Subject: Automated mass comparator for small weights

Hello,

We are the mass metrology group of a research institute. We compare small weights for our own experiments and for partner laboratories. By hand, one set occupies a person for days, and body warmth spoils the readings. We want an automated mass comparator: an enclosed cabinet with its own microbalance that stores the weights, exchanges them unattended and can be watched from outside. We would build about 20 a year, and adjust and repair them ourselves.

It should hold 120 weights to OIML R 111 (knob, cylinder and leaf shapes, 1 mg to 10 g). It must compare one weight with a group of up to four, at most 10.5 g on the pan, in steps of 0.1 µg. An exchange should take no more than 30 s, settling not counted. For the buoyancy correction we need temperature, humidity and pressure beside the pan. The laboratory is held at 20 °C; the air at the pan should not drift by more than 0.2 K in an hour.

It stands on our weighing tables. The top is 1,400 × 900 mm, nothing may overhang it, and a shelf hangs 850 mm above. The table carries 220 kg. For loading we need a front opening of at least 550 × 550 mm, worked by hand. Nobody who reaches in may meet a powered axis, and there must be an emergency stop. Supply is 230 V through an IEC C14 inlet, rated power 200 W; data goes by RJ45.

We aim at 40,000 euros each for parts and labour. We are a small instrument workshop: we cannot pay for moulds, and our largest machine takes a piece of 1,300 × 800 mm.

Kind regards

# The design

**What 0.1 µg asks of the cabinet**

The weights load nothing: 10.5 g is 0.1 N. The real load cases are tilt, heat, draught and static charge at the balance, and a hand in the robot's way. So I sort everything by whether it warms or moves the weighing room.

Everything stands on one deck, a milled 6061 plate of 1,128 × 696 × 30 mm, about 64 kg. Granite is the usual rival. At 30 mm it is no lighter and less stiff. At 50 mm it weighs 1.128 × 0.696 × 0.05 × 2,900 = 114 kg and brings the machine from 190 to 240 kg, over the table's 220. Aluminium also takes all the threads directly.

The cabinet hangs on the deck by two angle ties, 2 mm clear of the table, so four feet level everything at once. The price is that a knock on a door reaches the deck.

The frame is anodised 6063 profile, sawn and drilled, with 6 mm toughened glass in EPDM gaskets. Acrylic would halve the glass weight, but it holds static charge, which pulls on small weights.

Controls sit in a bay behind a sheet-metal wall with an insulating mat. I expect 60 W there; 30 l/s of air carries it off at 60/(0.03 × 1,200) = 1.7 K. The two fans stop while the balance settles and reads. Some 20 kg of metal then warms by about 60 × 60/(20 × 900) = 0.2 K a minute, so readings must stay short.

**Getting in, and staying safe**

Swing doors would sweep the space in front of the table. Two sliding panes overlapping by 20 mm in the 1,104 mm front leave (1,104 − 20)/2 = 542 mm, just short of 550. Three panes work: an outer one slides 316 mm over the middle one, then takes it along another 316 mm. That leaves about 625 × 630 mm.

The Y axis may push with 500 N at peak, which takes only 500 × 0.005/(2π × 0.9) = 0.44 Nm, and its motor gives 0.45 even at its limited current, so a warning label isn't enough. A reed switch in the frame for each pane and the stop button open a safety relay, which cuts power to all seven motors. Only a separate reset button restores it.

**Carrying a weight 570 mm**

A carousel of six tiers would be compact: 20 places at 18.9 mm pitch need a circle only 120 mm across. But it moves all 120 weights at every exchange. I keep the magazine still, six straight rows of 20, and move a portal robot.

Weights lie on combs with 0.6 mm blades and 1.5 mm slits. A fork with 0.9 mm fingers rises through the slits and lifts the weight without gripping it. That leaves 0.3 mm of play each side, which sets the robot's accuracy. Each row is slit from one 6061 bar. Between a comb and the row above, 31 mm is free, against 18.5 mm for the tallest weight.

The head carries two forks of 316 sheet, one for single weights and one for groups of up to four, which are gathered at a separate station. Forks hold a weight 88 mm from their axis. At the lowest row this keeps the head 20 mm behind the magazine.

- **Y, 150 mm.** About 18 kg moves. At 1 m/s² that is 18 N, plus perhaps 40 N of friction, against 100 N rated. Those 100 N take 0.09 Nm of the 0.45 that the motor gives at its limited current. One screw at one side would skew the gantry, because the guides are 1,044 mm apart and each carriage's blocks only 124 mm. Two motors would need a second drive. One motor with two belts turns both screws, costs less, and keeps its heat in the bay.
- **X, 600 mm.** The column and head, about 5 kg, need some 30 N of 60 N rated. At 150 mm/s the 5 mm lead turns at 1,800 rpm. A 713 mm screw with an assumed 10 mm root, simply supported, whirls near 2,400 rpm.
- **Z, 276 mm.** The head weighs about 10 N; 40 N is rated, or 0.014 Nm of the 0.21 that its motor gives at its limited current. A ball screw can run back, so this motor has a spring-applied brake.
- **R, 135°.** Forks and weights need under 0.01 Nm. The 50:1 strain wave gear is there for position: a 1.8° step becomes 0.036°, or 0.055 mm at the fork. The motor could reach 0.06 × 50 = 3 Nm, above the gear's 0.9 Nm rating, so its drive is limited to 0.2 A of the motor's 0.7, which gives 3 × 0.2/0.7 = 0.86 Nm.

The beam is a 20 × 147 mm plate. Under 50 N at the middle of 940 mm it sags 50 × 940³/(48 × 69,000 × 5.3·10⁶) = 0.002 mm. Its rails and screw sit on the back, away from the weights. The 15 mm rails are lightly loaded: the two Y rails, which carry most, share about 180 N. Each screw has an angular-contact pair at its driven end and a floating bearing at the other. The X pair takes up to 510 N at peak, and so does a Y pair if one side jams; the bearings' thrust rating is still to be confirmed. Limit switches and rubber buffers end each linear axis. Three energy chains take the leads to beam, column and head.

**The balance**

I expect a bought weighing module of this class to take most of the 40,000 euros, so I build the cell. It is one block of 7075, 100 × 60 × 14 mm, with seven notch hinges 0.05 mm thick. Clamped foil hinges would be easier to cut, but every clamp can creep. Bridges across the slots keep the block rigid until both arms are screwed on, and are then milled away.

Each hinge has 2 × 71,000 × 14 × 0.05^2.5/(9π√2.75) = 24 N mm/rad, which gives 52 at the lever. With arms of 12 and 90 mm, 1 g takes 0.12 mA in a coil of 11 N/A. I fear the magnet may give nearer 8.4 N/A; 1.75 g then takes 0.27 mA of the coil's 0.3, too close for a guess: the field must be calculated before the coil is ordered.

Covering the whole 10.5 g electrically would need ±5.25 g, where the reference's noise alone is about 0.2 µg. Two 3.5 g substitution weights, lowered by small gear motors, cut this to ±1.75 g and 0.07 µg.

Nothing that moves with lever or pan may be magnetic. The pan's stems and the lever's pins are 316, the trim nuts and washers brass; the stainless screws and trim rods there must be checked with a magnet before they go in. The titanium pan weighs about 30 g; in steel it would be 54. Its blades match the forks. A glass draught shield makes a quarter turn to show a 36 mm window, against 26 mm for the wide fork. A climate probe hangs over the pan on an arm that pulls off for cleaning.

**Making and assembling twenty a year**

No made piece is moulded. Most of the robot's structural pieces are milled from plate; its sheet covers and chain brackets are cut and bent from 5052; round pieces are turned. On each side support and on the beam, the rail seats, datum edges and keyways are cut in one set-up and stay bare. Rails, screws, motors, glass and most controls are bought.

With the deck on trestles, supports and magazine are bolted on from below. Then come the gantry, head and balance. The cabinet is lowered over them, and the bay is closed last. For service the rear cover unscrews, and the balance comes off its stand, because its housing is screwed on from below. The housing then lifts straight off, since both sockets stay on the base.

**Check against the brief**

- 120 places: met, 6 × 20. Groups of four: met; cylinders of 5, 2 and 2 g take 9 + 7 + 7 = 23 mm of the fork's 26, with 1 g behind. 10.5 g: 8.75 + 1.75 g, once the coil's force is confirmed. Whether 1 mg leaves ride safely over 1.5 mm slits: to be tested.
- 0.1 µg: to be tested. It corresponds to 0.026 nm at the null sensor. I estimate that the column's travel tilts the balance by 5 µrad; with the lever trimmed to 0.2 g mm that reads 0.2 × 5·10⁻⁶/12 = 0.08 µg. With the reference's 0.07 µg that uses up the step, so the robot must park in one place for every reading.
- Exchange in 30 s: about 26 s by calculation, if the motors keep their speed, to put one weight back and fetch another from the farthest places. That is two crossings of 4 s, 5 s between the top and bottom rows, 7 s for eight Y moves, 2 s for lifts, and 4 s to open and shut the shield. A group has to be gathered at the station beforehand.
- Climate readings: met by the one probe. Drift of 0.2 K: to be tested. The X, Z and R motors and the lamp remain in the weighing room. Switching the lamp's 9 W alone shifts the room by about 9/(2.2 m² of glass × 5.7) = 0.7 K, so it must stay on or off throughout; the motors' heat has still to be worked out.
- Table and shelf: met, 1,241 mm of 1,400 wide over the stop button, 803 of 900 deep over handles and inlet screws, 760 of 850 high. Mass: met, 190 kg of 220.
- Opening: met, 625 × 630 mm for 550 × 550. View from outside: met, through glass in front, sides and roof.
- No powered axis behind an open door, and emergency stop: met by the circuit; run-down time to be tested.
- C14 and RJ45: met. Power: not yet shown. The 24 V supply is rated 200 W, and at an assumed 90% efficiency it would then draw 200/0.9 = 222 W, so everything on 24 V together must stay under 200 × 0.9 = 180 W. I limit the drives to 1.4 A a phase on Y and X, 0.8 on Z and 0.2 on R. Y never runs together with X or Z, because the forks draw back first. With two phases each, X, Z and R together take at most 2 × 24 × (1.4 + 0.8 + 0.2) = 115 W. The computer takes 15 W, the lamp 9, the balance with its small motors 7, fans and brake 4 each, and relay, network switch and limit switches 2 each: 45 W. I allow 10 W more for Y's standing motor and the boards. That makes 170 W, or 170/0.9 = 189 W from the mains. The supply must reach at least 170/200 = 85%, which its maker has to confirm. The rated forces on Y, X and Z take at most a fifth of the torque that is left at standstill, but at 24 V it falls with speed. The torque curves must be checked before release, X's at 1,800 rpm; a longer lead would slow the motor; mains draw at full load is to be tested.
- Workshop: met for size; the deck fits the machine's 1,300 × 800 mm, and the longest made pieces are 1,140 mm. There are no moulds, but the sections of gasket, frame and door tracks may need extrusion dies where no stock section fits, which is not costed.
- Price: not costed; parts and labour must still be added up against the 40,000 euros. The single Y motor, the home-made cell and the sawn profiles serve it.

One receiving check remains. The X rails' screws have 0.5 mm of room and the beam's holes take 0.15, so each rail's hole pitch must hold 0.35 mm over 680 mm.

design.py (build123d, millimetres) builds the pieces and their assembly, and ends with product, the parts list, where each made piece names the folder of its shop programs. Part 1 of 7:

FILE: design.py
"""Robotic mass comparator: a glazed cabinet, a portal robot with axes Y, X, Z and R, a magazine of 120 places and a microbalance."""

import math
from functools import cache

from build123d import *


X, Y, Z = Vector(1, 0, 0), Vector(0, 1, 0), Vector(0, 0, 1)
ORIGIN = Vector(0, 0, 0)
SIDES = (-1, 1)

# ISO metric threads: pitch, clearance hole, cap head, counterbore, key
PITCH = {1.6: 0.35, 2.5: 0.45, 3: 0.5, 4: 0.7, 5: 0.8, 6: 1, 8: 1.25, 12: 1.75}
CLEARANCE = {1.6: 1.8, 2.5: 2.9, 3: 3.4, 4: 4.5, 5: 5.5, 6: 6.6, 8: 9}
HEAD = {1.6: 3, 2.5: 4.5, 3: 5.5, 4: 7, 5: 8.5, 6: 10, 8: 13}
COUNTERBORE = {2.5: 5, 3: 6, 4: 8, 5: 10, 6: 11, 8: 15}
KEY = {1.6: 1.5, 2.5: 2, 3: 2.5, 4: 3, 5: 4, 6: 5, 8: 6}
CLINCH = {3: (4.2, 6.3, 1.5), 5: (6.4, 8.7, 2)}  # hole, body, height
WASHER = {3: (3.2, 7, 0.5), 5: (5.3, 10, 1), 6: (6.4, 12, 1.6)}
LEAD_IN, PRESS = 0.4, 0.02
SECOND_PIN_PLAY = 0.04  # the second of two pins only clocks its piece: it stands in a slot, or has a diamond head
EDGE_BREAK = 0.3  # cut on the edges that a hand meets, and left undrawn

# Cabinet
WIDTH, DEPTH, HEIGHT = 1200, 760, 760  # the handles make the depth up to 800
PROFILE, PROFILE_R, PROFILE_WALL, PROFILE_WEB, CORE = 30, 2, 3, 8, 8.2
GROOVE_W, GROOVE_D = 9.2, 9
GROOVE_LIP_R = 0.5
CAP_T, SILL_H = 2, 60
FRAME_Z = 2  # the frame hangs on the deck, clear of the table
SILL_Z, SILL_TOP, POST_H = FRAME_Z + SILL_H / 2, FRAME_Z + SILL_H, HEIGHT - CAP_T
INNER_X, INNER_Y, INNER_Z = WIDTH / 2 - PROFILE, DEPTH / 2 - PROFILE, POST_H - PROFILE
POST_X, POST_Y, TOP_RAIL_Z = INNER_X + PROFILE / 2, INNER_Y + PROFILE / 2, INNER_Z + PROFILE / 2
SILL_CORES = (SILL_Z - PROFILE / 2, SILL_Z + PROFILE / 2)
CONNECTOR_Z = (*SILL_CORES, TOP_RAIL_Z)
CONNECTOR_L, CONNECTOR_NECK, CONNECTOR_DRAW = 32, 24.5, 0.5
GLASS_T, GLASS_ROOM, LOCATION_T, SETTING_PITCH = 6, 2, 1.8, 400  # room at each edge of a pane
GASKET_FLOOR, GASKET_WALL, GASKET_LIP, GASKET_RIB_Z, GASKET_RIBS, GASKET_MOUTH = 1.5, 1, 3, 6.5, GLASS_T + 0.2, GLASS_T - 0.6
GLASS_IN = GROOVE_D - GASKET_FLOOR - GLASS_ROOM
GASKETS = {"Post gasket": INNER_Z - SILL_TOP - 2 * GASKET_LIP, "Side gasket": 2 * (INNER_Y + GROOVE_D), "Short roof gasket": 2 * INNER_Y, "Long roof gasket": 2 * (INNER_X - GASKET_LIP)}
BUTTON_Y, BUTTON_POCKET, BUTTON_DEPTH = -312, 34, 20
BUTTON_HOLE, BUTTON_WALL, BUTTON_KEYWAY = 22.3, 2.8, (3.2, 13)  # to IEC 60947-5-1

# Doors
TRACK_H, TRACK_PITCH, TRACK_SLOT = 18, 9, 7.4
STILE_SLOTS, STILE_LEAD_IN = (9, 6.2, 9), (0.5, 3)
LOWER_TRACK, UPPER_TRACK, STILE_TRACK = (13, 3), (8.5, 6), (8, 6)  # depth of the slots, height of the screws' seats
TRACK_SCREW_X, TRACK_RIB_H = (-450, 0, 450), 11
GLIDER_L, GLIDER_W, GLIDER_H, GLIDER_SOLE, GLIDER_PITCH, PANE_LIFT = 20, 7, 5, 1, 270, 1
TRACK_CLIP_SCREW = (226, PROFILE / 2, 5.5)
STILE_L = INNER_Z - SILL_TOP - 2 * TRACK_H
STILE_Z = (INNER_Z + SILL_TOP) / 2
STILE_SCREW_Z = (STILE_Z - 200, STILE_Z + 200)
PANE_T, PANE_Z, PANE_H = 5, SILL_TOP + TRACK_H - LOWER_TRACK[0] + GLIDER_SOLE, 646
PANE_Y = [-POST_Y + k * TRACK_PITCH for k in (-1, 0, 1)]
DOOR_BUFFER_T, DOOR_BUFFER_PITCH = 3, 560
PANE_OUTER_X = INNER_X - TRACK_H + STILE_TRACK[0] - DOOR_BUFFER_T
CLAMP_X, CLAMP_W, CLAMP_H, CLAMP_LEG, CLAMP_BACK, CLAMP_PLAY = 184, 15, 20, 3, 3, 0.4
PANE_INNER_X = CLAMP_X - CLAMP_W + CLAMP_BACK
CLAMP_Z = (91, 684)
CLAMP_SCREWS = [(CLAMP_W / 2 + 1, -PANE_T / 2 - CLAMP_LEG, z) for z in (-5, 5)]
DOOR_STOP_X, DOOR_STOP_SCREWS, DOOR_STOP_HOLE, STOP_PLATE_T = 515, (-4, 4), 14, 2
DOG_L, DOG_H, DOG_Z = 40, 5, SILL_TOP + TRACK_RIB_H + 1
DOOR_TRAVEL = DOOR_STOP_X - CLAMP_X - CLAMP_W
HANDLE_X, HANDLE_Y, HANDLE_Z, HANDLE_SPAN = 536, -408, 382, 180
GRIP_D, GRIP_WALL, GRIP_IN, HANDLE_BRACKET_W, HANDLE_BRACKET_H = 22, 2, 5, 24, 12
HANDLE_HOLE, GLASS_WASHER_D, GLASS_WASHER_T = 8, 12, 1.5
DOOR_SWITCH_X, DOOR_SWITCH_D, DOOR_SWITCH_L, DOOR_MAGNET_T = 565, 6, 27, 1.5
MIDDLE_SWITCH, TRACK_CLIP_X = (160, -PROFILE / 2, 5.5), (380, 520)
DOOR_LEAD_X, POST_CLIP_Z, RAIL_CLIP_Y = 576, (500, 660), (-290, -60, 170)

# Deck
DECK_X, DECK_Y, DECK_Z, DECK_T = 564, 348, 75, 30
DECK_SEAM_Y, DECK_SEAM_W, DECK_SEAM_D = -85, 1, 0.5
FEET, FOOT_THREAD, FOOT_CAP = [(sx * 380, sy * 315, 0) for sx in SIDES for sy in SIDES], 15, (14, 2)
TIE_W, TIE_H, TIE_T, TIE_X = 20, 40, 5, 557
TIE_DECK_Y, TIE_SILL_Y = (-330, -275, 275, 330), (-280, -140, 0, 140, 280)
DECK_LEAD_X, DECK_CLIP_Y, DOWEL_SLOT = 487, (-90, 170), 8
DECK_CABLE_HOLE, DECK_EARTH = (-470, 310, 0), (-500, 325, 0)

# Rear bay
SHEET, THIN_SHEET = 2, 1
WALL_Y, WALL_TOP, BAY_BACK = 252, 727, 376
BAY_FLANGE, BAY_SCREW_X = 24, 554
WALL_SCREW_Z, COVER_SCREW_Z = (88, 204, 320, 710), (110, 400, 690)
COVER_RAIL_L, COVER_RAIL_W, COVER_RAIL_T, COVER_RAIL_HOLE, COVER_SCREW_PITCH = 960, 20, 3, BAY_BACK - POST_Y, 220
COVER_RAILS = [(SILL_TOP, 1), (INNER_Z, -1), (STILE_Z - COVER_RAIL_HOLE, 1)]  # height of each one's corner, and whether its leg stands or hangs
TRAY_Y, TRAY_Z, TRAY_H = 262, 550, 280
TRAY_SCREW_Z = (TRAY_Z - 110, TRAY_Z + 110)
LAMP_X, LAMP_Z, LAMP_L, LAMP_H, LAMP_DEPTH, LAMP_CLIP_X = -100, 708, 636, 16, 16, (-266, 83)
LAMP_CAP_L, LAMP_CAP_RIM = 6, 0.8
# controls on the tray: x, z, width, height, depth
SUPPLY, RELAY, COMPUTER, NETWORK = (-470, 570, 115, 200, 30), (-340, 580, 70, 100, 45), (440, 620, 150, 105, 45), (240, 485, 100, 70, 25)
DRIVES = [(-230 + 100 * k, 600, 75, 118, 34) for k in range(4)]
FUSES = (-180, 462, 70, 40, 30)
IO_BOARD_AT, IO_BOARD, BOARD_T, BOARD_EDGE, IO_STANDOFF = (240, 590), (150, 100), 1.6, 5, 8
IO_SOCKETS = {"supply": (-58, -38), "computer": (-38, -38), "drives": (-22, -38), "junction": (18, -38), "y front": (40, -38), "y rear": (55, -38),
              "right fan": (-22, 38), "left fan": (-10, 38), "lamp": (14, 38), "relay": (32, 38), "balance": (50, 38)}
EARTH_STUD, COVER_EARTH_STUD, PANEL_EARTH_STUD = (-540, 440), (-490, 140), (-522, 130)
INLET, LAN_SOCKET = (-440, 140), (440, 140)
INLET_CUTOUT, INLET_PITCH, LAN_HOLE = (28, 48), 40, 20.5  # IEC 60320 C14 with fuse and switch; RJ45 in an M20 gland
WALL_HOLES = {"y front": (-508, 252), "y rear": (536, 252), "lamp": (236, LAMP_Z), "left door": (-526, 712), "right door": (526, 712), "data": (480, 92), "balance": (494, 92)}
WALL_LEADS = {2.5: ("y front", "y rear"), 3: ("left door", "right door", "balance"), 4: ("lamp", "data")}  # by their diameter
GROMMET_HOLE, LEAD_HOLE, BUSHING_W, BUSHING_H = 10, 6, 34, 13
LEAD_POST, LEAD_POST_L, P_CLIP_T, P_CLIP_REACH = (0, 321), 30, 2, 9
MAT_X, MAT_Z, MAT_T = 540, (335, 698), 5
FANS, FAN_W, FAN_T, FAN_PITCH, FAN_FLANGE, FAN_GAP = [(-250, 630), (250, 630)], 120, 25, 105, 4, 2

# Guides, screws and motors
RAIL_W, RAIL_H, RAIL_PITCH, RAIL_HOLE, RAIL_SINK = 15, 10, 40, 3.5, 4.5  # MGN15
GUIDE_W, GUIDE_L, GUIDE_H = 32, 42, 16
GUIDE_HOLES = [(a, b) for a in (-10, 10) for b in (-12.5, 12.5)]  # along, across
DATUM_W, DATUM_H, KEYWAY_W, KEYWAY_D, TENON_H = 4, 1.5, 5, 2, 1.5  # a rail is laid against its datum edge; blocks and bracket stand in a keyway
TENON_W = KEYWAY_W - 0.08
SCREW_H = 41
NUT_12, NUT_10 = (22, 37, 24, 29), (18, 35, 22, 27)  # body, flange, flats, bolt circle
NUT_FLANGE_T, NUT_L = 5, 28
JOURNAL, DRIVE_END, FLAT, CLIP_GROOVE, CLIP_T = 8, 6, 0.5, 7.6, 0.8  # groove to DIN 471
PAIR_D, PAIR_W, FLOAT_D, FLOAT_W = 19, 12, 16, 5  # 719/8 pair; 688
NIP = 0.1  # a pair stands out of its seat, so that the retainer clamps it
BLOCK_W, BLOCK_TOP, BLOCK_FOOT_L, BLOCK_FOOT_T, BLOCK_SCREW_X = 38, 14, 14, 8, 6
FIXED_T, FLOAT_T, RETAINER_PITCH = 15, 12, 28
BUFFER_T, BUFFER_H = 3, 21
SWITCH_W, SWITCH_L, SWITCH_SINK, SWITCH_GAP = 8, 20, 2.5, 1
SWITCH_EYE, SWITCH_BORE, SWITCH_TAP = -6, -0.5, 4.5  # from its middle, toward its lead
NEMA_23, NEMA_17, NEMA_11 = (57, 47.14, 38.1, 6.35), (42, 31, 22, 5), (28, 23, 22, 5)  # frame, holes, pilot, shaft
MOTOR_SHAFT_L = 24
PULLEY_TEETH, BELT_PITCH, BELT_W, BELT_T = 24, 3, 6, 1.2  # HTD 3M
PULLEY_D = round(PULLEY_TEETH * BELT_PITCH / math.pi - 0.76, 1)
PULLEY_HUB, PULLEY_FACE, PULLEY_L = 6, 8, 16
CHAIN_PITCH, CHAIN_W, CHAIN_H, CHAIN_WALL, CHAIN_SCREWS = 20, 30, 14, 2, (-9, 9)
Y_LINKS, X_LINKS, Z_LINKS = (4, 8, 8, 105), (19, 6, 8, 77), (10, 4, 5, 52)  # links out, round and back; height of the bend

# Y axis; x from the support's middle, z from the deck
Y_RANGE, Y_LEAD = (-100, 50), 5
SUPPORT_X, SUPPORT_T, SUPPORT_H, SUPPORT_FRONT, SUPPORT_BACK, SUPPORT_BLEND = 522, 40, 180, -138, 250, 300
SUPPORT_BOLT_Y, SUPPORT_DOWEL_Y, SUPPORT_DOWEL_IN = (-80, 210), (-40, 170), 9.5
Y_COVER_Z, Y_COVER_SCREW_Z, Y_COVER_SCREW_Y, Y_SLOT_Z, Y_SLOT_FRONT = (162, 238), 170, (-107, 39, 185), (195, 210), -103
Y_CARRIAGE_L, Y_CARRIAGE_T, Y_GUIDE_PITCH, Y_NUT_SEAT = 168, 12, 124, 24
Y_CARRIAGE_Y = Y_CARRIAGE_L / 2
Y_ENDS = (Y_RANGE[0] - BUFFER_T, Y_RANGE[1] + Y_CARRIAGE_L + BUFFER_T)
Y_RAIL_L, Y_RAIL_Y = 320, sum(Y_ENDS) / 2
Y_SWITCH_X, Y_SWITCH_Y, Y_REBATE = 14, (-80, 210), 5  # the guide blocks trip them 6 before the buffers
Y_DRIVE_END, Y_PULLEY_Y = 37, 261
Y_MOTOR_DROP, Y_MOTOR_PLATE_Y, Y_MOTOR_PLATE_T, Y_TENSION = 179.5, 289, 6, (-4, 12)  # the belts' centres go from 1.3 longer to 3.8 shorter
Y_SCREW_Z = DECK_Z + SUPPORT_H + SCREW_H
Y_MOTOR_Z = Y_SCREW_Z - Y_MOTOR_DROP
STAND_T, STAND_W, STAND_SCREW_X, STAND_SCREW_PITCH, STAND_FOOT_Y, STAND_SHIFT = 4, 110, 42, 20, 313, 3
Y_CHAIN_X, Y_LANES = 450, {"switches": (-9.6, 5), "x": (-3.3, 5), "r": (3, 5), "z": (9.6, 6)}  # place and size of each lead

# X axis; y from the beam's back, z from its middle
X_RANGE, X_LEAD = (-490, 110), 5
BEAM_L, BEAM_T, BEAM_H, BEAM_BACK, BEAM_Z, BEAM_R = 984, 20, 147, 60, 267.5, 3
COLUMN_X = 130
X_CARRIAGE_L, X_CARRIAGE_T, X_RAIL_Z, X_GUIDE_PITCH, X_RAIL_L = 100, 10, 50, 58, 700
X_ENDS = (COLUMN_X + X_RANGE[0] - X_CARRIAGE_L / 2 - BUFFER_T, COLUMN_X + X_RANGE[1] + X_CARRIAGE_L / 2 + BUFFER_T)
X_RAIL_X = sum(X_ENDS) / 2
X_SWITCH_X, X_SWITCH_Z, X_FLAG = (-314, 290), 28, (34, 50)  # the flag trips them 6 before the buffers
X_DRIVE_END, X_MOTOR_X, X_MOTOR_WALL = 16, 358, 8
X_MOTOR_SCREWS = [(-16, 0, s * 18) for s in SIDES]
BRACKET_X, BRACKET_W, BRACKET_L, BRACKET_H = 470, 44, 40, 58
BRACKET_Z = DECK_Z + SUPPORT_H + GUIDE_H + Y_CARRIAGE_T
BRACKET_BEAM_SCREW_Z, BRACKET_FOOT_SCREW_X = (14, 42), (-13, 13)
X_TRAY_POST, X_TRAY_Y, X_TRAY_Z, X_CHAIN_Y = (470, -52), 110, -71, 93
X_DRIVER_X, TRAY_CLIP_X, TRAY_CLIP_Z = 40, (-60, 130, 320), -58
X_CHAIN_FIXED = COLUMN_X + X_DRIVER_X - (X_LINKS[0] - X_LINKS[2] + 0.5) * CHAIN_PITCH
Y_CHAIN_FIXED = BEAM_BACK + (Y_LINKS[2] - Y_LINKS[0]) * CHAIN_PITCH
BEAM_JUNCTION = (390, 0, -52)
JUNCTION = (48, 20, 14)

# Z axis; from the column's front lower edge
Z_RANGE, Z_LEAD = (-66, 210), 2
COLUMN_Y, COLUMN_Z, COLUMN_W, COLUMN_H, CHEEK_T = -28, 83, 66, 410, 4
COLUMN_IN = COLUMN_W / 2 - CHEEK_T
COLUMN_BACK = [(80, 0), (152, 93), (152, 267), (120, COLUMN_H)]
COLUMN_BEAM_Y, COLUMN_BEAM_Z = BEAM_BACK - COLUMN_Y, BEAM_Z - COLUMN_Z
FRONT_FLANGE, FRONT_SCREW_Y, Z_SLOT, Z_SLOT_W = 16, 10, (20, 375), 10
SPINE_Y, SPINE_T, FOOT_T, SPINE_TOP, TOP_PLATE_T = 56, 10, 8, 374, 14
SPINE_SCREW_Z, SPINE_END_X = (48, 326), (-18, 18)
CHEEK_BOSS_Z, X_BOSS_H, X_DRIVER_SCREWS = (-26, 26), 66, [(8, 6), (22, 6)]
Z_SCREW_Y, Z_MOTOR_Y, Z_MOTOR_Z, Z_TENSION, Z_RAIL_L = 22, 92.5, 382, 1, 360
Z_CARRIAGE_Z, Z_NUT_SEAT, NECK_W, NECK_Y = 119, 14, 8, -3
Z_BUFFER_Y, Z_SWITCH_Y, Z_SWITCH_Z = 37, 8.5, (19, 359)  # they trip 2 and 6 before the buffers
LID_SCREWS, LID_POST = [(s * 20, 7) for s in SIDES], 22
Z_CHAIN_X, Z_CHAIN_Y, Z_CHAIN_TOP = 56, 22, 270
Z_BRACKET_Z, Z_BRACKET_SCREWS, BRACKET_SHEET = (232, 332), [(28, 250), (28, 314)], 1.5
COLUMN_JUNCTION, COLUMN_INLET, COLUMN_INLET_D = (COLUMN_IN, 128, 262), (-12, 250), 16
CHEEK_TIE_HOLES = [(y, z) for y in (80, 98) for z in (282, 329)]

# Head; from the R axis at its underside
R_RANGE, R_RATIO = (-135, 0), 50
HEAD_Y, HEAD_Z, HEAD_H, HEAD_BEVEL, HEAD_SHEET, HEAD_FLOOR, HEAD_WALL = -80, 171, 79, 18, 1.5, 14, 8
HEAD_BACK = COLUMN_Y + NECK_Y - HEAD_Y
HEAD_IN = COLUMN_W / 2 - HEAD_SHEET
NECK_SCREW_Z, NECK_DOWEL_Z = (31, 61), 46
HEAD_COVER_SCREWS, HEAD_LID_X, HEAD_INLET, HEAD_RELIEF_D = [(22, 7), (38, 7)], (-20, 20), (34, 70), 1.5
R_BEARING = (15, 24, 5)  # 6802
REDUCER_SCREWS, REDUCER_H, R_SHAFT = [(a, b, HEAD_FLOOR) for a in (-19, 19) for b in (-10, 10)], 22, 6
WAVE_SCREW_Z = 16.5
STOP_PIN_R, STOP_PIN_ANGLE, STOP_SLOT, HOME_R, HOME_Z = 18, -45, 3.4, 19.5, -0.5
HUB_D, HUB_Z, HUB_BOSS = 48, -10, 15
HANDLER_T, HANDLER_R, HANDLER_SCREW_R, HANDLER_PINS = 1.5, 88, (13, 20), [(16.5, -5), (16.5, 5)]
HANDLER_PIN_D, FINGER = 2.5, 0.9
HANDLER_PIN_L, HANDLER_PIN_IN, DIAMOND_LAND, DIAMOND_W = 6, 4.2, 0.4, 1.8

# Magazine and station; from the middle of the cheeks' rear edge on the deck
MAGAZINE_X, MAGAZINE_Y, MAGAZINE_H, MAGAZINE_CHEEK_T = -166, -168, 285, 20
ROWS, PLACES, ROW_L, ROW_PITCH, ROW_STEP, ROW_Y, ROW_Z = 6, 20, 386, 50, 5, -35, 14
ROW_DEPTH, ROW_BELOW, ROW_TOP, ROW_DOWEL_Y = 20, 7, 12, 6.5
BLADE, BLADE_PITCH, BLADE_H, PLACE_BLADES = 0.6, 2.1, 6.5, 8  # slits of 1.5
PLACE_PITCH = (PLACE_BLADES + 1) * BLADE_PITCH
STRIP = (20, 8)
CHEEK_BOLT_Y = (-12, -48)
STATION_X, STATION_Y, STATION_BLOCK, STATION_COMB_H, WIDE_BLADES = 116, -183, (49, 50, 27), 26, 24
STATION_BOLT_Y, STATION_DOWEL_Y, STATION_SCREW_X = -18, 18, (-15, 15)
STATION_COMB = (-9, 5, 13)  # front, back, and the back of its middle place
WIDE_COMB = (WIDE_BLADES - 1) * BLADE_PITCH + BLADE

# Comparator; from the pan's axis on the deck
PAN_X, PAN_Y, PAN_Z, PAN_DEPTH = 224, -225, 81, 29
BODY_R, BODY_FRONT, BODY_END, BODY_WALL = 56, 36, 260, 4
HORN_X, BODY_CORNER_R, BODY_EDGE_R, SEAM_CHAMFER, ARM_EDGE_R = 18, 5, 3, 0.6, 2
BASE_Z, BASE_FLOOR, SEAM_Z, CHAMBER_Z, BODY_TOP = 18, 24, 36, 47, 119
BODY_SCREWS = [(x, s * 50.5) for x in (43, BODY_END - 5.5) for s in SIDES]
CHAMBER_SCREWS, FLOOR_SCREWS = [(-10, s * 46) for s in SIDES], [(0, s * 24) for s in SIDES]
SHIELD_D, SHIELD_WALL, SHIELD_Z, SHIELD_TOP, SHIELD_RANGE = 92, 2.5, 52, 130, (0, 90)
SHIELD_PIN_D, SHIELD_PIN_R, SHIELD_PIN_ANGLE, SHIELD_PIN_OUT, SLIDE_RING_T = 2.5, 43.6, 135, 2.6, 0.5
EYE_D, EYE_L, EYE_SINK = 3, 6, 2  # reflective sensors at the shield and the lifters
RING_BORE, RING_LIP, RING_SPIGOT, FLOOR_R, FLOOR_TOP = 76, 3, 83, 32, 68
GUARD_W, GUARD_DEPTH, GUARD_H = 54, 24, 42
GUARD_SLOT, GUARD_SINK = 2, 2
GUARD_PITCH = GUARD_W - 2 * THIN_SHEET + GUARD_SLOT - 0.4
ARM_X, ARM_Z, ARM_W, ARM_FOOT = (-26, 88), (136, 154), 44, 50
ARM_SCREWS, ARM_DOWELS, ARM_DOWEL_IN, ARM_CABLE_X = [(80, s * 13) for s in SIDES], [(68, s * 14) for s in SIDES], 12, 64
ARM_SOCKET_D, ARM_SLOT_L = 5.06, 6.5  # for pins of 5
COMPARATOR_FEET, FOOT_BAR, FOOT_PAD_H = [(22, 0), (190, -44), (190, 44)], (32, 184), 7
FOOT_BAR_SCREW_Y, FOOT_RECESS, FOOT_PAD_SINK = (-78, 78), (12.2, 1), 5.2
FOOT_HEAD_H = 3
FOOT_SLEEVE_L = BASE_Z - FOOT_PAD_H + FOOT_RECESS[1] - FOOT_HEAD_H
PLUG_CAPS, END_COVER_Z, END_COVER_SCREW_Y = [(176, s * 34) for s in SIDES], (71, 115), (-28, 28)
DATA_SOCKET, SUPPLY_SOCKET = (-37, 56), (-37, 30)
PORT_Y, PORT_TOP, PORT_GAP = (-44, -14), 64, 0.3  # the housing's notch for the socket post
SOCKET_POST_X, SOCKET_LEG_Y, SOCKET_POST_SCREW_Y = (248.5, 255.5), -31, (-27, -18.5)
CELL_X, CELL_Z, CELL_L, CELL_H, CELL_T = 76, 26, 100, 60, 14
# Seven notch hinges of 24 N mm/rad give 52 N mm/rad at the lever. Its arms are 12 and 90 long, so 1 g on the pan takes 0.12 mA in the coil of 11 N/A.
FLEXURE, NOTCH_D, COUPLING_HINGES, PIVOT = 0.05, 5.5, [(20, 20), (20, 34)], (32, 36)
LEVER_W, LEVER_END, LEVER_SCREW_U, LEVER_DOWEL_U, LEVER_DOWEL_HOLE = 44, 72, (48, 59), (41, 66), 2.53  # the pins slip in and are bonded
UPRIGHT_BRIDGES, LEVEL_BRIDGES, BRIDGE_W = [(14, 27), (14, 44), (26, 13.5), (26, 27)], [(36, 8), (62, 8), (52, 36), (66, 36), (30, 52), (62, 52)], 1.6  # by the slots that they cross
CELL_FIXTURE = [(5.5, 36), (54, 21), (88, 21)]  # holes that hold it down for milling
ROOT_NECK, ROOT_NECK_T, ROOT_NECK_W, ROOT_SLOT, ROOT_STEP = (79, 46), 2.5, 5, 5, (90, 52)  # the upper link's adjustable root
CORNER_SCREWS, CORNER_BIAS = [(96, s * 3.5) for s in SIDES], 0.01
SETTING_SPRING = {"wire": 0.8, "outer": 5.3, "active_coils": 4, "free_length": 9, "fitted_length": 7.7}
CELL_SCREW_X, CELL_DOWEL_X, CELL_PAD, PAN_ARM_SCREW_Z = (84.5, 95.5), 90, (81, 100), (12, 20)
PAN_ARM_Z, STEM_L, STEM_R, STEM_ANGLES, STEM_IN, PAN_HUB_D, PAN_PLATE = (28, 33), 45, 8, (60, 180, 300), 3.5, 23, 2
OVERLOAD_STOP = (0, 0, PAN_ARM_Z[0] - 0.1)
STEM_GUARD_D, STEM_GUARD_SINK, STEM_GUARD_SHIFT, STEM_PLAY = 26, 3.5, 0.5, 0.15
POT_X, POT_D, POT_BORE, POT_TOP, POT_FLOOR, POT_SINK = 198, 32, 24, 57, 40, 1.5
MAGNET_D, MAGNET_H, MAGNET_SINK, POLE_D, POLE_H, THERMISTOR_Z = 15, 12, 1, 17, 6, 35
LEVER_Z, LEVER_H, LEVER_TAIL_T, LEVER_HALF, LEVER_PLAY, FORMER_SPIGOT = CELL_Z + LEVER_W, 10, 4, 9.5, 0.2, 5
LEVER_TOP, VANE_X, LEVER_STOP_X = LEVER_Z + LEVER_H / 2, 222, 234
LEVER_TAIL = LEVER_TOP - LEVER_TAIL_T
PIVOT_X, TERMINAL_X = CELL_X + PIVOT[0], 119
TRIM_LUG, TRIM_Y, TRIM_ROD, TRIM_IN, TRIM_D, TRIM_L = (95, 112), 16, 40, 6, 14, 12
ZERO_TRIM, TILT_TRIM = 5.2, 17.6  # from the lug to the lying and to the hanging counterweights
NULL_POST_X, NULL_POST_SCREW_Y, NULL_SCREW_Z, NULL_SETTING = (228, 240), (-5, 5), (49, 57), 1
NULL_POST_W, TAIL_W, TAIL_SIDE_PLAY, STOP_BRIDGE_TOP, STOP_BRIDGE_SCREW_Y = 24, 9, 0.4, LEVER_TOP + LEVER_PLAY + 5, (-8.5, 8.5)
LOCK, LOCK_CAP, KEY_HOLE = (LEVER_STOP_X, 0), (10, 2), 6.5  # the transport lock and the way to it
WHEEL_X, WHEEL_Z, WHEEL_GROOVE = 57.8, 50.5, (20.4, (-1.1, 1.1))
ROCKER_Y, ROCKER_H, ROCKER_LUG, TONGUE_END = 19, 15.9, (63.5, 66.5), 62
WHEEL_SPRING, WHEEL_SPRING_Z = {"wire": 0.4, "outer": 4.5, "active_coils": 10, "free_length": 16, "fitted_length": 10}, 44  # 1.9 N, and twice that at the tyre
MICRO_HOLES, MICRO_SHAFT, MICRO_SHAFT_L, MICRO_L = (-4.5, 4.5), 3, 10, 34  # 12 mm gear motor with its encoder
LIFTER_X, LIFTER_Y, LIFTER_Z, LIFTER_REACH, LIFTER_W, LIFTER_FACE, LIFTER_RANGE = 74, 43, 33, 25, 8, 7, (-7, 0)
LIFTER_PIN_D, LIFTER_PIN_R, LIFTER_EYE_R, LIFTER_FOOT_SCREWS = 2.5, 10, 12, [(0, 9), (0, 21)]
FORK_T, FORK_SEAT, SUBSTITUTE_D = 3, 0.8, 12
KEEPER_Z, KEEPER_T = 39, 1.5  # 1 over the lifters' cups
MEASURING_BOARD_X, MEASURING_BOARD, MEASURING_POST, BOARD_SLEEVE = 185, (120, 90), 65, 4
SCREEN_POSTS, SCREEN_WAYS = [(100, s * 29) for s in SIDES], {"front": (119, -44), "rear": (119, 44), "end": (248, -14)}
MEASURING_SOCKETS = {"front lifter": (-52, -22), "shield": (-52, 0), "rear lifter": (-52, 22), "front eyes": (-34, -37), "rear eyes": (-34, 37), "probe": (-16, 37),
                     "thermistor": (0, 37), "coil": (14, 37), "supply": (52, -24), "data": (52, -10), "null": (52, 20)}

# Weights: knob weights to OIML R 111 (diameter, height) and plain cylinders; the places that they fill
KNOBS = {10: (10, 18.5), 5: (8, 14.5), 2: (6, 10.5), 1: (6, 6)}
CYLINDERS = {10: (12, 11), 5: (9, 10), 2: (7, 6.5), 1: (5.5, 5.5)}
KNOB_PLACES = {10: "A19 B1 C10 D20 E2", 5: "B2 C11 D19", 2: "C12 C13 D17 D18", 1: "C14 D16 E3"}
CYLINDER_PLACES = {10: "A20", 5: "A18", 2: "A17 C15 C16", 1: "A16"}
LEAF_PLACES = "D14 D15 E14 E15"

ALUMINIUM, EXTRUDED, FORMABLE, ACETAL = "aluminium 6061-T6", "aluminium 6063-T6", "aluminium 5052-H32", "acetal (POM)"
WHITE, YELLOW, BLACK, GREY, ANODISED = "#f2f3f1 paint", "#f7d917 paint", "#151517 paint", "#aeb6c0 paint", "aluminium"
# Nothing that moves with the comparator's lever or pan may be magnetic
BRASS, AUSTENITIC = {"material": "brass", "finish": "brass"}, {"material": "stainless steel 316", "finish": "stainless steel"}

PIECES = {}


# ---------------------------------------------------------------- features

def made(builder, name, material, finish, **more):
    """Enters a made piece in the list of pieces."""
    PIECES[name] = {"folder": name.lower().replace(" ", "_").replace("/", ""), "material": material, "finish": finish, **more}
    part = builder.part
    part.label = name
    return part


def bought(builder, name, sold_as, material=None, finish=None, grams=None, **more):
    """Enters a bought piece in the list of pieces."""
    PIECES[name] = {key: value for key, value in {"bought": sold_as, "material": material, "finish": finish, "grams": grams, **more}.items() if value}
    part = builder.part
    part.label = name
    return part


def thread(at, way, m, length, male=False, pitch=None):
    """A thread of a bought piece, from a point along a direction."""
    return {"male": male, "d": m, "pitch": pitch or PITCH[m], "from": list(at), "to": list(Vector(at) + way * length)}


def span(size):
    return (-size / 2, size / 2) if isinstance(size, (int, float)) else sorted(size)


def block(x, y, z, mode=Mode.ADD, at=(0, 0, 0)):
    """A box; each size is centred, or a pair of limits."""
    limits = [span(size) for size in (x, y, z)]
    with Locations(tuple(p + (a + b) / 2 for p, (a, b) in zip(at, limits))):
        Box(*(b - a for a, b in limits), mode=mode)


def rod(points, way, d, length, mode=Mode.ADD):
    with Locations(*(Plane(p, z_dir=way) for p in points)):
        Cylinder(d / 2, length, align=(Align.CENTER, Align.CENTER, Align.MIN), mode=mode)


def taper(points, way, d, end_d, length, mode=Mode.ADD):
    with Locations(*(Plane(p, z_dir=way) for p in points)):
        Cone(d / 2, end_d / 2, length, align=(Align.CENTER, Align.CENTER, Align.MIN), mode=mode)


def drill(points, face, d, depth):
    """Holes in a face that looks along `face`."""
    rod(points, -face, d, depth, Mode.SUBTRACT)


def seat(points, face, d, depth):
    """Reamed or bored holes with a lead-in."""
    drill(points, face, d, depth)
    taper(points, -face, d + 2 * LEAD_IN, d, LEAD_IN, Mode.SUBTRACT)


def tap(points, face, m, depth):
    """Blind threads, with the core hole running on under them."""
    drill(points, face, m, depth)
    drill(points, face, round(m - PITCH[m], 1), depth + 2 * PITCH[m])


def tap_through(points, face, m, thickness):
    drill(points, face, m, thickness)


def counterbore(points, face, m, depth, sink):
    drill(points, face, CLEARANCE[m], depth)
    drill(points, face, COUNTERBORE[m], sink)


def countersink(points, face, m, depth):
    drill(points, face, CLEARANCE[m], depth)
    taper(points, -face, 2.24 * m, CLEARANCE[m], (2.24 * m - CLEARANCE[m]) / 2, Mode.SUBTRACT)


def socket(at, face, across, depth):
    with BuildSketch(Plane(at, z_dir=face)) as hexagon:
        RegularPolygon(across / 2, 6, major_radius=False)
    extrude(hexagon.sketch, -depth, mode=Mode.SUBTRACT)


def outline(corners, plane=Plane.XY, radius=0):
    """A face through corners (u, v), or (u, v, radius)."""
    corners = [(*c, radius)[:3] for c in corners]
    if sum(a[0] * b[1] - b[0] * a[1] for a, b in zip(corners, corners[1:] + corners[:1])) < 0:
        corners.reverse()
    with BuildSketch(plane) as sketch:
        Polygon(*(c[:2] for c in corners), align=None)
        for r in {c[2] for c in corners if c[2]}:
            fillet([v for v in sketch.vertices() if any(c[2] == r and math.dist((v.X, v.Y), c[:2]) < 1e-4 for c in corners)], r)
    return sketch.sketch


def both_sides(side):
    """Corners on one side of the u axis, and their mirror images."""
    return side + [(c[0], -c[1], *c[2:]) for c in reversed(side)]


def rounded(u, v, radius, plane=Plane.XY):
    (u0, u1), (v0, v1) = span(u), span(v)
    return outline([(u0, v0), (u1, v0), (u1, v1), (u0, v1)], plane, radius)


def slots(centres, length, width, plane=Plane.XY, angle=0):
    with BuildSketch(plane) as sketch:
        with Locations(*centres):
            SlotOverall(length, width, rotation=angle)
    return sketch.sketch


def arc_slot(radius, start, sweep, plane=Plane.XY):
    """The way of a stop pin round the origin."""
    with BuildSketch(plane) as sketch:
        with BuildLine(mode=Mode.PRIVATE):
            arc = CenterArc((0, 0), radius, start, sweep)
        SlotArc(arc, STOP_SLOT)
    return sketch.sketch


def folded(path, t, plane=Plane.XY):
    """The section of bent sheet that lies to the left of a path; inside radius t."""
    points = [Vector(*p) for p in path]
    ways = [(b - a).normalized() for a, b in zip(points, points[1:])]
    near, far = [], []
    for p, a, b in zip(points, ways[:1] + ways, ways + ways[-1:]):
        turn, left = a.cross(b).Z, Z.cross(a + b) / (1 + a.dot(b))
        radii = (0, 0) if abs(turn) < 1e-6 else (2 * t, t) if turn > 0 else (t, 2 * t)
        near.append((p.X, p.Y, radii[0]))
        far.append((p.X + left.X * t, p.Y + left.Y * t, radii[1]))
    return outline(near + far[::-1], plane)


def turned(profile, mode=Mode.ADD):
    """Revolves (radius, z) about the z axis."""
    revolve(outline(profile, Plane.XZ), Axis.Z, mode=mode)


def tube(bore, outside, length):
    turned([(bore / 2, 0), (outside / 2, 0), (outside / 2, length), (bore / 2, length)])


def across_x(x):
    """The plane at x that is drawn in y and z; it extrudes toward +x."""
    return Plane.YZ.offset(x)


def across_y(y):
    """The plane at y that is drawn in x and z; it extrudes toward -y."""
    return Plane.XZ.offset(-y)


def across_z(z):
    return Plane.XY.offset(z)


def spaced(count, pitch):
    return [(k - (count - 1) / 2) * pitch for k in range(count)]


def square(pitch):
    return [(a * pitch / 2, b * pitch / 2) for a in SIDES for b in SIDES]


def polar(radius, angle, z=0):
    return Vector(radius * math.cos(math.radians(angle)), radius * math.sin(math.radians(angle)), z)


def rail_holes(length):
    return spaced(math.ceil(length / RAIL_PITCH), RAIL_PITCH)


def nut_holes(nut):
    """Along the flange's long side, and across it."""
    return [(polar(nut[3] / 2, a).X, polar(nut[3] / 2, a).Y) for a in (30, 150, 210, 330)]


def board_holes(size):
    """At the corners, and between them on a long board."""
    return [(a * (size[0] / 2 - BOARD_EDGE), b * (size[1] / 2 - BOARD_EDGE)) for a in SIDES + (0,) * (size[0] > 120) for b in SIDES]


def ear_holes(unit):
    x, z, w = unit[:3]
    return [(x + s * (w / 2 + 5), z) for s in SIDES]


# ---------------------------------------------------------------- standard parts

def shank(m, length, top=0):
    turned([(0, top), (m / 2, top), (m / 2, 0.12 * m - length), (0.38 * m, -length), (0, -length)])


@cache
def make_cap_screw(m, length):
    with BuildPart() as screw:
        shank(m, length)
        turned([(0, 0), (HEAD[m] / 2, 0), (HEAD[m] / 2, 0.9 * m), (0.45 * HEAD[m], m), (0, m)])
        socket((0, 0, m), Z, KEY[m], 0.55 * m)
    return bought(screw, f"Cap screw M{m}x{length}", f"ISO4762 M{m}x{length}", finish="stainless steel")


@cache
def make_button_screw(m, length, brass=False):
    with BuildPart() as screw:
        shank(m, length)
        turned([(0, 0), (0.95 * m, 0), (0.95 * m, 0.08 * m), (0.8 * m, 0.42 * m, 0.6 * m), (0.39 * m, 0.55 * m), (0, 0.55 * m)])
        socket((0, 0, 0.55 * m), Z, 0.62 * m, 0.35 * m)
    name, metal = ("Brass screw", BRASS) if brass else ("Button screw", {"finish": "stainless steel"})
    return bought(screw, f"{name} M{m}x{length}", f"ISO7380 M{m}x{length}", **metal)


@cache
def make_countersunk_screw(m, length):
    with BuildPart() as screw:
        shank(m, length)
        taper([ORIGIN], -Z, 2.24 * m, m, 0.62 * m)
        socket(ORIGIN, Z, 0.62 * m, 0.44 * m)
    return bought(screw, f"Countersunk screw M{m}x{length}", f"ISO10642 M{m}x{length}", finish="stainless steel")


@cache
def make_set_screw(m, length):
    with BuildPart() as screw:
        shank(m, length)
        socket(ORIGIN, Z, m / 2, 0.39 * length)
    return bought(screw, f"Set screw M{m}x{length}", f"ISO4026 M{m}x{length}", finish="stainless steel")


@cache
def make_dowel(d, length, **metal):
    with BuildPart() as pin:
        rod([ORIGIN], Z, d, length)
        chamfer(pin.edges().filter_by(GeomType.CIRCLE), d / 10)
    return bought(pin, f"Dowel {d}x{length}", f"ISO2338 {d}x{length}", **metal)


@cache
def make_nut(name, standard, m, across, height, pitch=None, **metal):
    with BuildPart() as nut:
        with BuildSketch():
            RegularPolygon(across / 2, 6, major_radius=False)
        extrude(amount=height)
        turned([(m / 2, 0), (across / 2, 0), (0.6 * across, 0.1 * across), (0.6 * across, height - 0.1 * across), (across / 2, height), (m / 2, height)], Mode.INTERSECT)
    return bought(nut, name, standard, threads=pitch and [thread(ORIGIN, Z, m, height, pitch=pitch)], **metal)


def make_lock_nut():
    return make_nut("Lock nut", "ISO4035 M8x1", JOURNAL, 13, 4)


def make_earth_nut():
    return make_nut("Earth nut", "ISO4032 M4", 4, 7, 3.2)


@cache
def make_washer(m, **metal):
    with BuildPart() as washer:
        tube(*WASHER[m])
    return bought(washer, f"Washer M{m}", f"ISO7089 M{m}", **metal)


@cache
def make_clinch_nut(m):
    collar, body, height = CLINCH[m]
    with BuildPart() as nut:
        turned([(m / 2, -0.9), (collar / 2, -0.9), (collar / 2, 0), (body / 2, 0), (body / 2, height), (m / 2, height)])
    return bought(nut, f"Clinch nut M{m}", f"CLINCH M{m}")


@cache
def make_standoff():
    with BuildPart() as standoff:
        turned([(1.5, 0), (2.1, 0), (2.1, IO_STANDOFF), (1.5, IO_STANDOFF)])
    return bought(standoff, "Standoff", f"STANDOFF M3x{IO_STANDOFF}")


@cache
def make_earth_stud(length=12):
    with BuildPart() as stud:
        turned([(0, 0), (2, 0), (2, length - 0.5), (1.55, length), (0, length)])
    return bought(stud, f"Earth stud M4x{length}", f"STUD M4x{length}")


@cache
def make_spacer(m, length, male=True):
    """A hexagon spacer, tapped at its top, with a stud or a second tapped hole below."""
    stud, depth = 1.6 * m, 2 * m + 2
    with BuildPart() as spacer:
        with BuildSketch():
            RegularPolygon({3: 5.5, 5: 8}[m] / 2, 6, major_radius=False)
        extrude(amount=length)
        drill([(0, 0, length)], Z, m, depth)
        if male:
            shank(m, stud)
        else:
            drill([ORIGIN], -Z, m, depth)
    threads = [thread((0, 0, length), -Z, m, depth), thread(ORIGIN, -Z, m, stud, True) if male else thread(ORIGIN, Z, m, depth)]
    return bought(spacer, f"Spacer M{m}x{length}", f"hexagon spacer M{m} x {length}", "brass", "nickel", threads=threads)


@cache
def make_buffer():
    with BuildPart() as buffer:
        taper([ORIGIN], -Z, 10, 8.4, BUFFER_T)
    return bought(buffer, "Buffer", "FOOT 10x3")


@cache
def make_grommet(name, hole, wall, bore=None):
    bore = bore or hole - 3
    with BuildPart() as grommet:
        r = hole / 2
        turned([(bore / 2, -1.5), (r + 1, -1.5), (r + 1, 0), (r, 0), (r, wall), (r + 1, wall), (r + 1, wall + 1.5), (bore / 2, wall + 1.5)])
    return bought(grommet, name, f"grommet {bore} x {hole} x {wall}", "rubber", "black rubber")


@cache
def make_toothed_washer(m):
    with BuildPart() as washer:
        turned([(m / 2 + 0.15, 0), (m, 0), (m, 0.5), (m / 2 + 0.15, 0.5)])
        rod([polar(m, 45 * k) for k in range(8)], Z, 0.35 * m, 0.5, Mode.SUBTRACT)
    return bought(washer, f"Toothed washer M{m}", f"toothed lock washer DIN 6797 A for M{m}", "spring steel", "zinc steel")


@cache
def make_bearing_ring(name, sold_as, bore, outside, width, inner, grams=None):
    """One ring of a shielded ball bearing; the shields belong to the outer ring."""
    split = bore / 2 + 0.16 * (outside - bore)
    with BuildPart() as ring:
        if inner:
            turned([(bore / 2, 0), (split, 0), (split, width), (bore / 2, width)])
        else:
            land = outside / 2 - (split - bore / 2)
            turned([(split + 0.05, 0.3), (land, 0.3), (land, 0), (outside / 2, 0), (outside / 2, width), (land, width), (land, width - 0.3), (split + 0.05, width - 0.3)])
    return bought(ring, f"{name} {'inner' if inner else 'outer'} ring", sold_as, grams and "steel", grams=grams)


def make_bearing_pair(inner):
    return make_bearing_ring("Bearing pair", "angular contact ball bearing pair 719/8 DB, 8 x 19 x 12", JOURNAL, PAIR_D, PAIR_W, inner, 5 if inner else 9)


def make_floating_bearing(inner):
    return make_bearing_ring("Floating bearing", "BEARING 688", JOURNAL, FLOAT_D, FLOAT_W, inner)


@cache
def make_circlip():
    lugs = [polar(5.2, s * 20) for s in SIDES]
    with BuildPart() as clip:
        rod([(-0.3, 0, 0)], Z, 10, CLIP_T)
        rod(lugs, Z, 2.6, CLIP_T)
        drill([ORIGIN], -Z, CLIP_GROOVE, CLIP_T)
        drill(lugs, -Z, 1.2, CLIP_T)
        block((0, 10), 1, (0, CLIP_T), Mode.SUBTRACT)
    return bought(clip, "Circlip", "circlip DIN 471 8 x 0.8", "spring steel", "blackened steel")


def make_hub_bearing(inner):
    return make_bearing_ring("Hub bearing", "BEARING 6802", *R_BEARING, inner)


# ---------------------------------------------------------------- guides, screws, motors and chains

def rail_section(play):
    w, h = RAIL_W / 2 + play, RAIL_H + play
    side = [(w, 0), (w, 5.5 + play), (w - 1.2, 6.5 + play), (w - 1.2, 7.5 - play), (w, 8.5 - play), (w, h)]
    return side + [(-u, v) for u, v in reversed(side)]


@cache
def make_rail(axis, length):
    holes = [(x, 0, RAIL_H) for x in rail_holes(length)]
    with BuildPart() as rail:
        extrude(outline(rail_section(0), across_x(-length / 2)), length)
        drill(holes, Z, RAIL_HOLE, RAIL_H)
        drill(holes, Z, COUNTERBORE[3], RAIL_SINK)
    return bought(rail, f"{axis} rail", "miniature linear guide MGN15C", "steel", "steel", round(1.06 * length))

@cache
def make_guide_block():
    holes = [(a, b, GUIDE_H) for a, b in GUIDE_HOLES]
    with BuildPart() as guide:
        block(GUIDE_L - 14, GUIDE_W, (4, GUIDE_H))
        block(GUIDE_L, GUIDE_W - 1, (4, GUIDE_H - 0.5))  # end caps with wipers
        extrude(outline(rail_section(0.05), across_x(-GUIDE_L / 2)), GUIDE_L, mode=Mode.SUBTRACT)
        drill(holes, Z, 3, 4.5)
    return bought(guide, "Guide block", "miniature linear guide MGN15C", "steel", "steel", 59, threads=[thread(p, -Z, 3, 4.5) for p in holes])


@cache
def make_ball_screw(axis, d, lead, length, drive_end):
    """From the shoulder at the bearing pair; the drive end points to +z."""
    neck, tip, groove, end = PAIR_W + 5, PAIR_W + 6 + drive_end, -length - FLOAT_W, -length - 7
    with BuildPart() as screw:
        turned([(0, end), (JOURNAL / 2 - 0.4, end), (JOURNAL / 2, end + 0.4), (JOURNAL / 2, -length), (d / 2, -length), (d / 2, 0),
                (JOURNAL / 2, 0), (JOURNAL / 2, neck), (DRIVE_END / 2, neck), (DRIVE_END / 2, tip - 0.4), (DRIVE_END / 2 - 0.4, tip), (0, tip)])
        turned([(CLIP_GROOVE / 2, groove), (d, groove), (d, groove - CLIP_T - 0.1), (CLIP_GROOVE / 2, groove - CLIP_T - 0.1)], Mode.SUBTRACT)
        block((DRIVE_END / 2 - FLAT, d), d, (neck + 1, tip), Mode.SUBTRACT)
    return bought(screw, f"{axis} screw", f"ball screw {d} x {lead}, ends machined", "steel", "steel", threads=[thread((0, 0, PAIR_W - 0.5), Z, JOURNAL, 5.5, True, 1)])


@cache
def make_ball_nut(d, lead):
    """From the flange's seating face; the body points to -z."""
    nut = NUT_12 if d == 12 else NUT_10
    with BuildPart() as part:
        rod([ORIGIN], Z, nut[1], NUT_FLANGE_T)
        block(nut[1], nut[2], (0, NUT_FLANGE_T), Mode.INTERSECT)
        rod([ORIGIN], -Z, nut[0] - 0.04, NUT_L - NUT_FLANGE_T)
        drill([(0, 0, NUT_FLANGE_T)], Z, d + 0.1, NUT_L)
        drill([(a, b, NUT_FLANGE_T) for a, b in nut_holes(nut)], Z, CLEARANCE[3], NUT_FLANGE_T)
    return bought(part, f"Ball nut {d}", f"ball screw {d} x {lead}, ends machined", "steel", "steel")


MOTORS = {  # face, length with encoder and brake, grams, name
    57: (NEMA_23, 76, 750, "closed-loop stepper motor NEMA 23, 0.9 Nm, 24 V 2.8 A, with encoder"),
    42: (NEMA_17, 98, 560, "closed-loop stepper motor NEMA 17, 0.45 Nm, 24 V 1.7 A, with encoder and spring-applied brake 24 V 4 W"),
    28: (NEMA_11, 40, 120, "closed-loop stepper motor NEMA 11, 0.06 Nm, 24 V 0.7 A, shaft 5 x 10, with encoder"),
}


@cache
def make_stator(size):
    (frame, pitch, pilot, shaft), length, grams, sold_as = MOTORS[size]
    holes = [(a, b, 0) for a, b in square(pitch)]
    stack, m = min(length - 9, frame), {42: 3, 28: 2.5}.get(size)
    with BuildPart() as motor:
        extrude(rounded(frame, frame, frame / 12), -stack)
        rod([ORIGIN], Z, pilot - 0.04, 1.6)
        rod([(0, 0, -stack)], -Z, frame - 4, length - stack)  # brake and encoder
        block(frame / 3, (frame / 2 - 6, frame / 2), (-length, -length + 8))  # socket
        drill([(0, 0, 2)], Z, shaft + 0.1, stack)
        drill([(0, 0, -7)], Z, frame / 2, stack - 14)
        if m:
            drill(holes, Z, m, 4.5)
        else:
            drill(holes, Z, 5, 5)
            for a, b in square(2):
                block((a * (pitch / 2 - 4.5), a * frame), (b * (pitch / 2 - 4.5), b * frame), (-length, -5), Mode.SUBTRACT)
    return bought(motor, f"Stator {size}", sold_as, "steel", "#26282c paint", round(0.8 * grams), threads=m and [thread(p, -Z, m, 4.5) for p in holes])


@cache
def make_rotor(size):
    (frame, _, _, shaft), length, grams, sold_as = MOTORS[size]
    stack, tip = min(length - 9, frame), 10 if size == 28 else MOTOR_SHAFT_L
    with BuildPart() as rotor:
        rod([(0, 0, tip)], -Z, shaft, tip + stack - 2.2)
        rod([(0, 0, -7.2)], -Z, frame / 2 - 0.4, stack - 14.4)
        block((shaft / 2 - FLAT, shaft), shaft, (3, tip), Mode.SUBTRACT)
    return bought(rotor, f"Rotor {size}", sold_as, "steel", "steel", round(0.2 * grams))


@cache
def make_pulley(name, bore, belts=1):
    """The hub stands on z = 0, and its set screw looks along +x."""
    r, length = PULLEY_D / 2, PULLEY_L + (belts - 1) * (PULLEY_FACE + 1)
    with BuildPart() as pulley:
        rod([ORIGIN], Z, 16, PULLEY_HUB)
        rod([(0, 0, PULLEY_HUB)], Z, PULLEY_D, length - PULLEY_HUB)
        rod([polar(r - 0.2, 360 * k / PULLEY_TEETH, PULLEY_HUB) for k in range(PULLEY_TEETH)], Z, 1.9, length - PULLEY_HUB, Mode.SUBTRACT)
        rod([(0, 0, PULLEY_HUB + k * (PULLEY_FACE + 1)) for k in range(belts + 1)], Z, 26, 1)
        drill([ORIGIN], -Z, bore + 0.02, length)
        drill([(8, 0, PULLEY_HUB / 2)], X, 3, 8)
    sold_as = f"timing pulley HTD 3M, {PULLEY_TEETH} teeth, bore {bore}" + ", for two belts" * (belts == 2)
    return bought(pulley, name, sold_as, "aluminium", ANODISED, threads=[thread((8, 0, PULLEY_HUB / 2), -X, 3, 8 - bore / 2)])


@cache
def make_belt(name, centres):
    with BuildPart() as belt:
        with BuildSketch():
            with Locations((centres / 2, 0)):
                SlotCenterToCenter(centres, PULLEY_D + 2 * BELT_T)
                SlotCenterToCenter(centres, PULLEY_D, mode=Mode.SUBTRACT)
        extrude(amount=BELT_W / 2, both=True)
    return bought(belt, name, f"timing belt HTD {round(2 * centres + PULLEY_TEETH * BELT_PITCH)}-3M-{BELT_W}", "rubber", "black rubber")


@cache
def make_coupling():
    with BuildPart() as coupling:
        turned([(DRIVE_END / 2, 0), (10, 0), (10, 8), (8.5, 8), (8.5, 18), (10, 18), (10, 26), (NEMA_23[3] / 2, 26), (NEMA_23[3] / 2, 13), (DRIVE_END / 2, 13)])
        for z in ((0, 7), (19, 26)):
            block((2, 11), 0.8, z, Mode.SUBTRACT)
        rod([(6.5, -8, z) for z in (4, 22)], Y, 4.5, 5)  # heads of its clamp screws
    return bought(coupling, "Coupling", "bellows clamp coupling 20 x 26, bores 6 and 6.35", "aluminium", ANODISED, 14)


@cache
def make_limit_switch():
    with BuildPart() as switch:
        block(SWITCH_L, SWITCH_W, (0, SWITCH_W))
        drill([(SWITCH_EYE, 0, SWITCH_W)], Z, 5, 0.1)  # sensing face
        counterbore([(SWITCH_BORE, 0, SWITCH_W)], Z, 2.5, SWITCH_W, SWITCH_SINK)
        drill([(SWITCH_TAP, 0, 0)], -Z, 3, SWITCH_W)
    return bought(switch, "Limit switch", "inductive switch 8 x 8 x 20, factor 1, range 2, PNP, 24 V 10 mA", "PBT", "#e8c020 plastic", 6, threads=[thread((SWITCH_TAP, 0, 0), Z, 3, SWITCH_W)])


@cache
def make_junction():
    w, d, h = JUNCTION
    with BuildPart() as box:
        block(w - 14, d, (0, h))
        block(w, d, (0, 3))
        drill([(s * (w / 2 - 3.5), 0, 3) for s in SIDES], Z, CLEARANCE[3], 3)
    return bought(box, "Junction", "passive distributor with keyed sockets, 48 V 4 A", "PA6", "black plastic", 18)


def chain_link(place):
    """Two side plates and two cross bars, from the pin at the origin to the next one along +x."""
    with BuildPart() as link:
        for s in SIDES:
            extrude(slots([(CHAIN_PITCH / 2, 0)], CHAIN_PITCH + CHAIN_H, CHAIN_H, across_y(s * (CHAIN_W - CHAIN_WALL) / 2)), CHAIN_WALL / 2, both=True)
            block((2.5, CHAIN_PITCH - 2.5), CHAIN_W, (s * CHAIN_H / 2, s * (CHAIN_H / 2 - CHAIN_WALL)))
    return link.part.moved(place)


def chain_pins(out, bend, back, height):
    """A chain runs along +x, turns up and comes back; its first and last links are the end links."""
    centre = Vector(out * CHAIN_PITCH, 0, height / 2)
    return ([X * k * CHAIN_PITCH for k in range(out)] + [centre - Z.rotate(Axis.Y, -180 * k / bend) * height / 2 for k in range(bend)]
            + [centre + Z * height / 2 - X * k * CHAIN_PITCH for k in range(back + 1)])


CHAIN = "energy chain 26 x 10, pitch 20, with end links"
CHAIN_END_SCREWS = [(CHAIN_PITCH / 2, y, CHAIN_WALL - CHAIN_H / 2) for y in CHAIN_SCREWS]


@cache
def make_chain(name, links):
    """Clips in between two end links."""
    pins = chain_pins(*links)
    with BuildPart() as chain:
        add([chain_link(Location(Plane(a, b - a, (b - a).cross(Y)))) for a, b in zip(pins[1:], pins[2:-1])])
        for end in (pins[0], pins[-1]):
            block((0, CHAIN_PITCH), CHAIN_W, CHAIN_H, Mode.SUBTRACT, at=tuple(end))
    return bought(chain, name, CHAIN, "PA6", "black plastic", flexible=True)


@cache
def make_chain_end():
    with BuildPart() as end:
        block((0, CHAIN_PITCH), CHAIN_W, CHAIN_H)
        block((0, CHAIN_PITCH), CHAIN_W - 2 * CHAIN_WALL, CHAIN_H - 2 * CHAIN_WALL, Mode.SUBTRACT)
        drill(CHAIN_END_SCREWS, Z, CLEARANCE[3], CHAIN_WALL)
        drill(CHAIN_END_SCREWS, -Z, 6, CHAIN_H)
    return bought(end, "Chain end", CHAIN, "PA6", "black plastic")


@cache
def make_cable_clip(name, width, height):
    """Its leads run along x."""
    with BuildPart() as clip:
        block(12, width + 4, (0, 1))
        block(6, width + 4, (1, height + 2))
        block(6, (-width / 2, width), (1, height + 1), Mode.SUBTRACT)
    return bought(clip, name, f"self-adhesive cable clip {width} x {height}", "PA6", "#c9ccd0 plastic")


@cache
def make_p_clip(m):
    """For a screw and a lead of the same size; the lead runs along x."""
    axis = [(-4.5, P_CLIP_REACH, m / 2 + 1.1)]
    with BuildPart() as clip:
        block(9, (-5, P_CLIP_REACH), (0, P_CLIP_T))
        rod(axis, X, m + 2.2, 9)
        drill(axis, -X, m + 0.1, 9)
        drill([ORIGIN], -Z, CLEARANCE[m], P_CLIP_T)
    return bought(clip, f"P-clip {m}", f"P-clip {m} for M{m}", "PA6", "black plastic")


# ---------------------------------------------------------------- cabinet

def profile_section(grooves, plane, cells=(0,), core=True):
    """Closed-face system profile of one or two cells, with glazing grooves toward the angles given."""
    half, void = PROFILE / 2, PROFILE / 2 - PROFILE_WALL - PROFILE_WEB / 2
    spots = [(a, cell + b) for cell in cells for a, b in square(PROFILE_WEB + void)]
    mouths = [Location((0, max(cells) if angle == 90 else min(cells)), angle) * Pos(half, 0) for angle in grooves]
    with BuildSketch(plane) as section:
        RectangleRounded(PROFILE, PROFILE * len(cells), PROFILE_R)
        with Locations(*spots):
            RectangleRounded(void, void, 1, mode=Mode.SUBTRACT)
        with Locations(*mouths):
            with Locations((-half / 2 - 0.5, 0)):
                Rectangle(half - 1, GROOVE_W + 4)
            Rectangle(2 * GROOVE_D, GROOVE_W, mode=Mode.SUBTRACT)
        fillet([v for v in section.vertices() if any((Vector(v) - mouth.position).length < GROOVE_W / 2 + GROOVE_LIP_R for mouth in mouths)], GROOVE_LIP_R)
        if core:
            with Locations(*((0, cell) for cell in cells)):
                Circle(CORE / 2, mode=Mode.SUBTRACT)
        if len(cells) > 1:
            with Locations((-half, 0), (half, 0)):
                Rectangle(2, 2, rotation=45, mode=Mode.SUBTRACT)  # seam
    return section.sketch


def connector_screw_x(length, grooved):
    """The set screws bear on the connectors' flanks and draw the profile to the post; in its grooved face the connectors sit deeper."""
    return [s * (length / 2 - CONNECTOR_NECK - CONNECTOR_DRAW + GROOVE_D * grooved) for s in SIDES]


@cache
def make_post(side):
    half = PROFILE / 2
    with BuildPart() as post:
        extrude(profile_section([90], across_z(FRAME_Z), core=False), POST_H - FRAME_Z)
        tap([(side * half, 0, z) for z in CONNECTOR_Z], X * side, 5, 8.5)
        tap([(0, half - GROOVE_D, z) for z in CONNECTOR_Z], Y, 5, 8.5)
        tap([(side * half, 0, z) for z in STILE_SCREW_Z], X * side, 3, 7)
    return made(post, "Left post" if side > 0 else "Right post", EXTRUDED, ANODISED)


@cache
def make_post_cap():
    void = PROFILE / 2 - PROFILE_WALL - PROFILE_WEB / 2
    with BuildPart() as cap:
        extrude(rounded(PROFILE, PROFILE, PROFILE_R), CAP_T)
        chamfer(cap.faces().sort_by(Axis.Z)[-1].edges(), 0.6)
        rod([(s * (PROFILE_WEB + void) / 2, -(PROFILE_WEB + void) / 2, 0) for s in SIDES], -Z, void, 8)
    return bought(cap, "Post cap", "profile end cap 30 x 30", "PA6", "#b9bcc0 plastic")
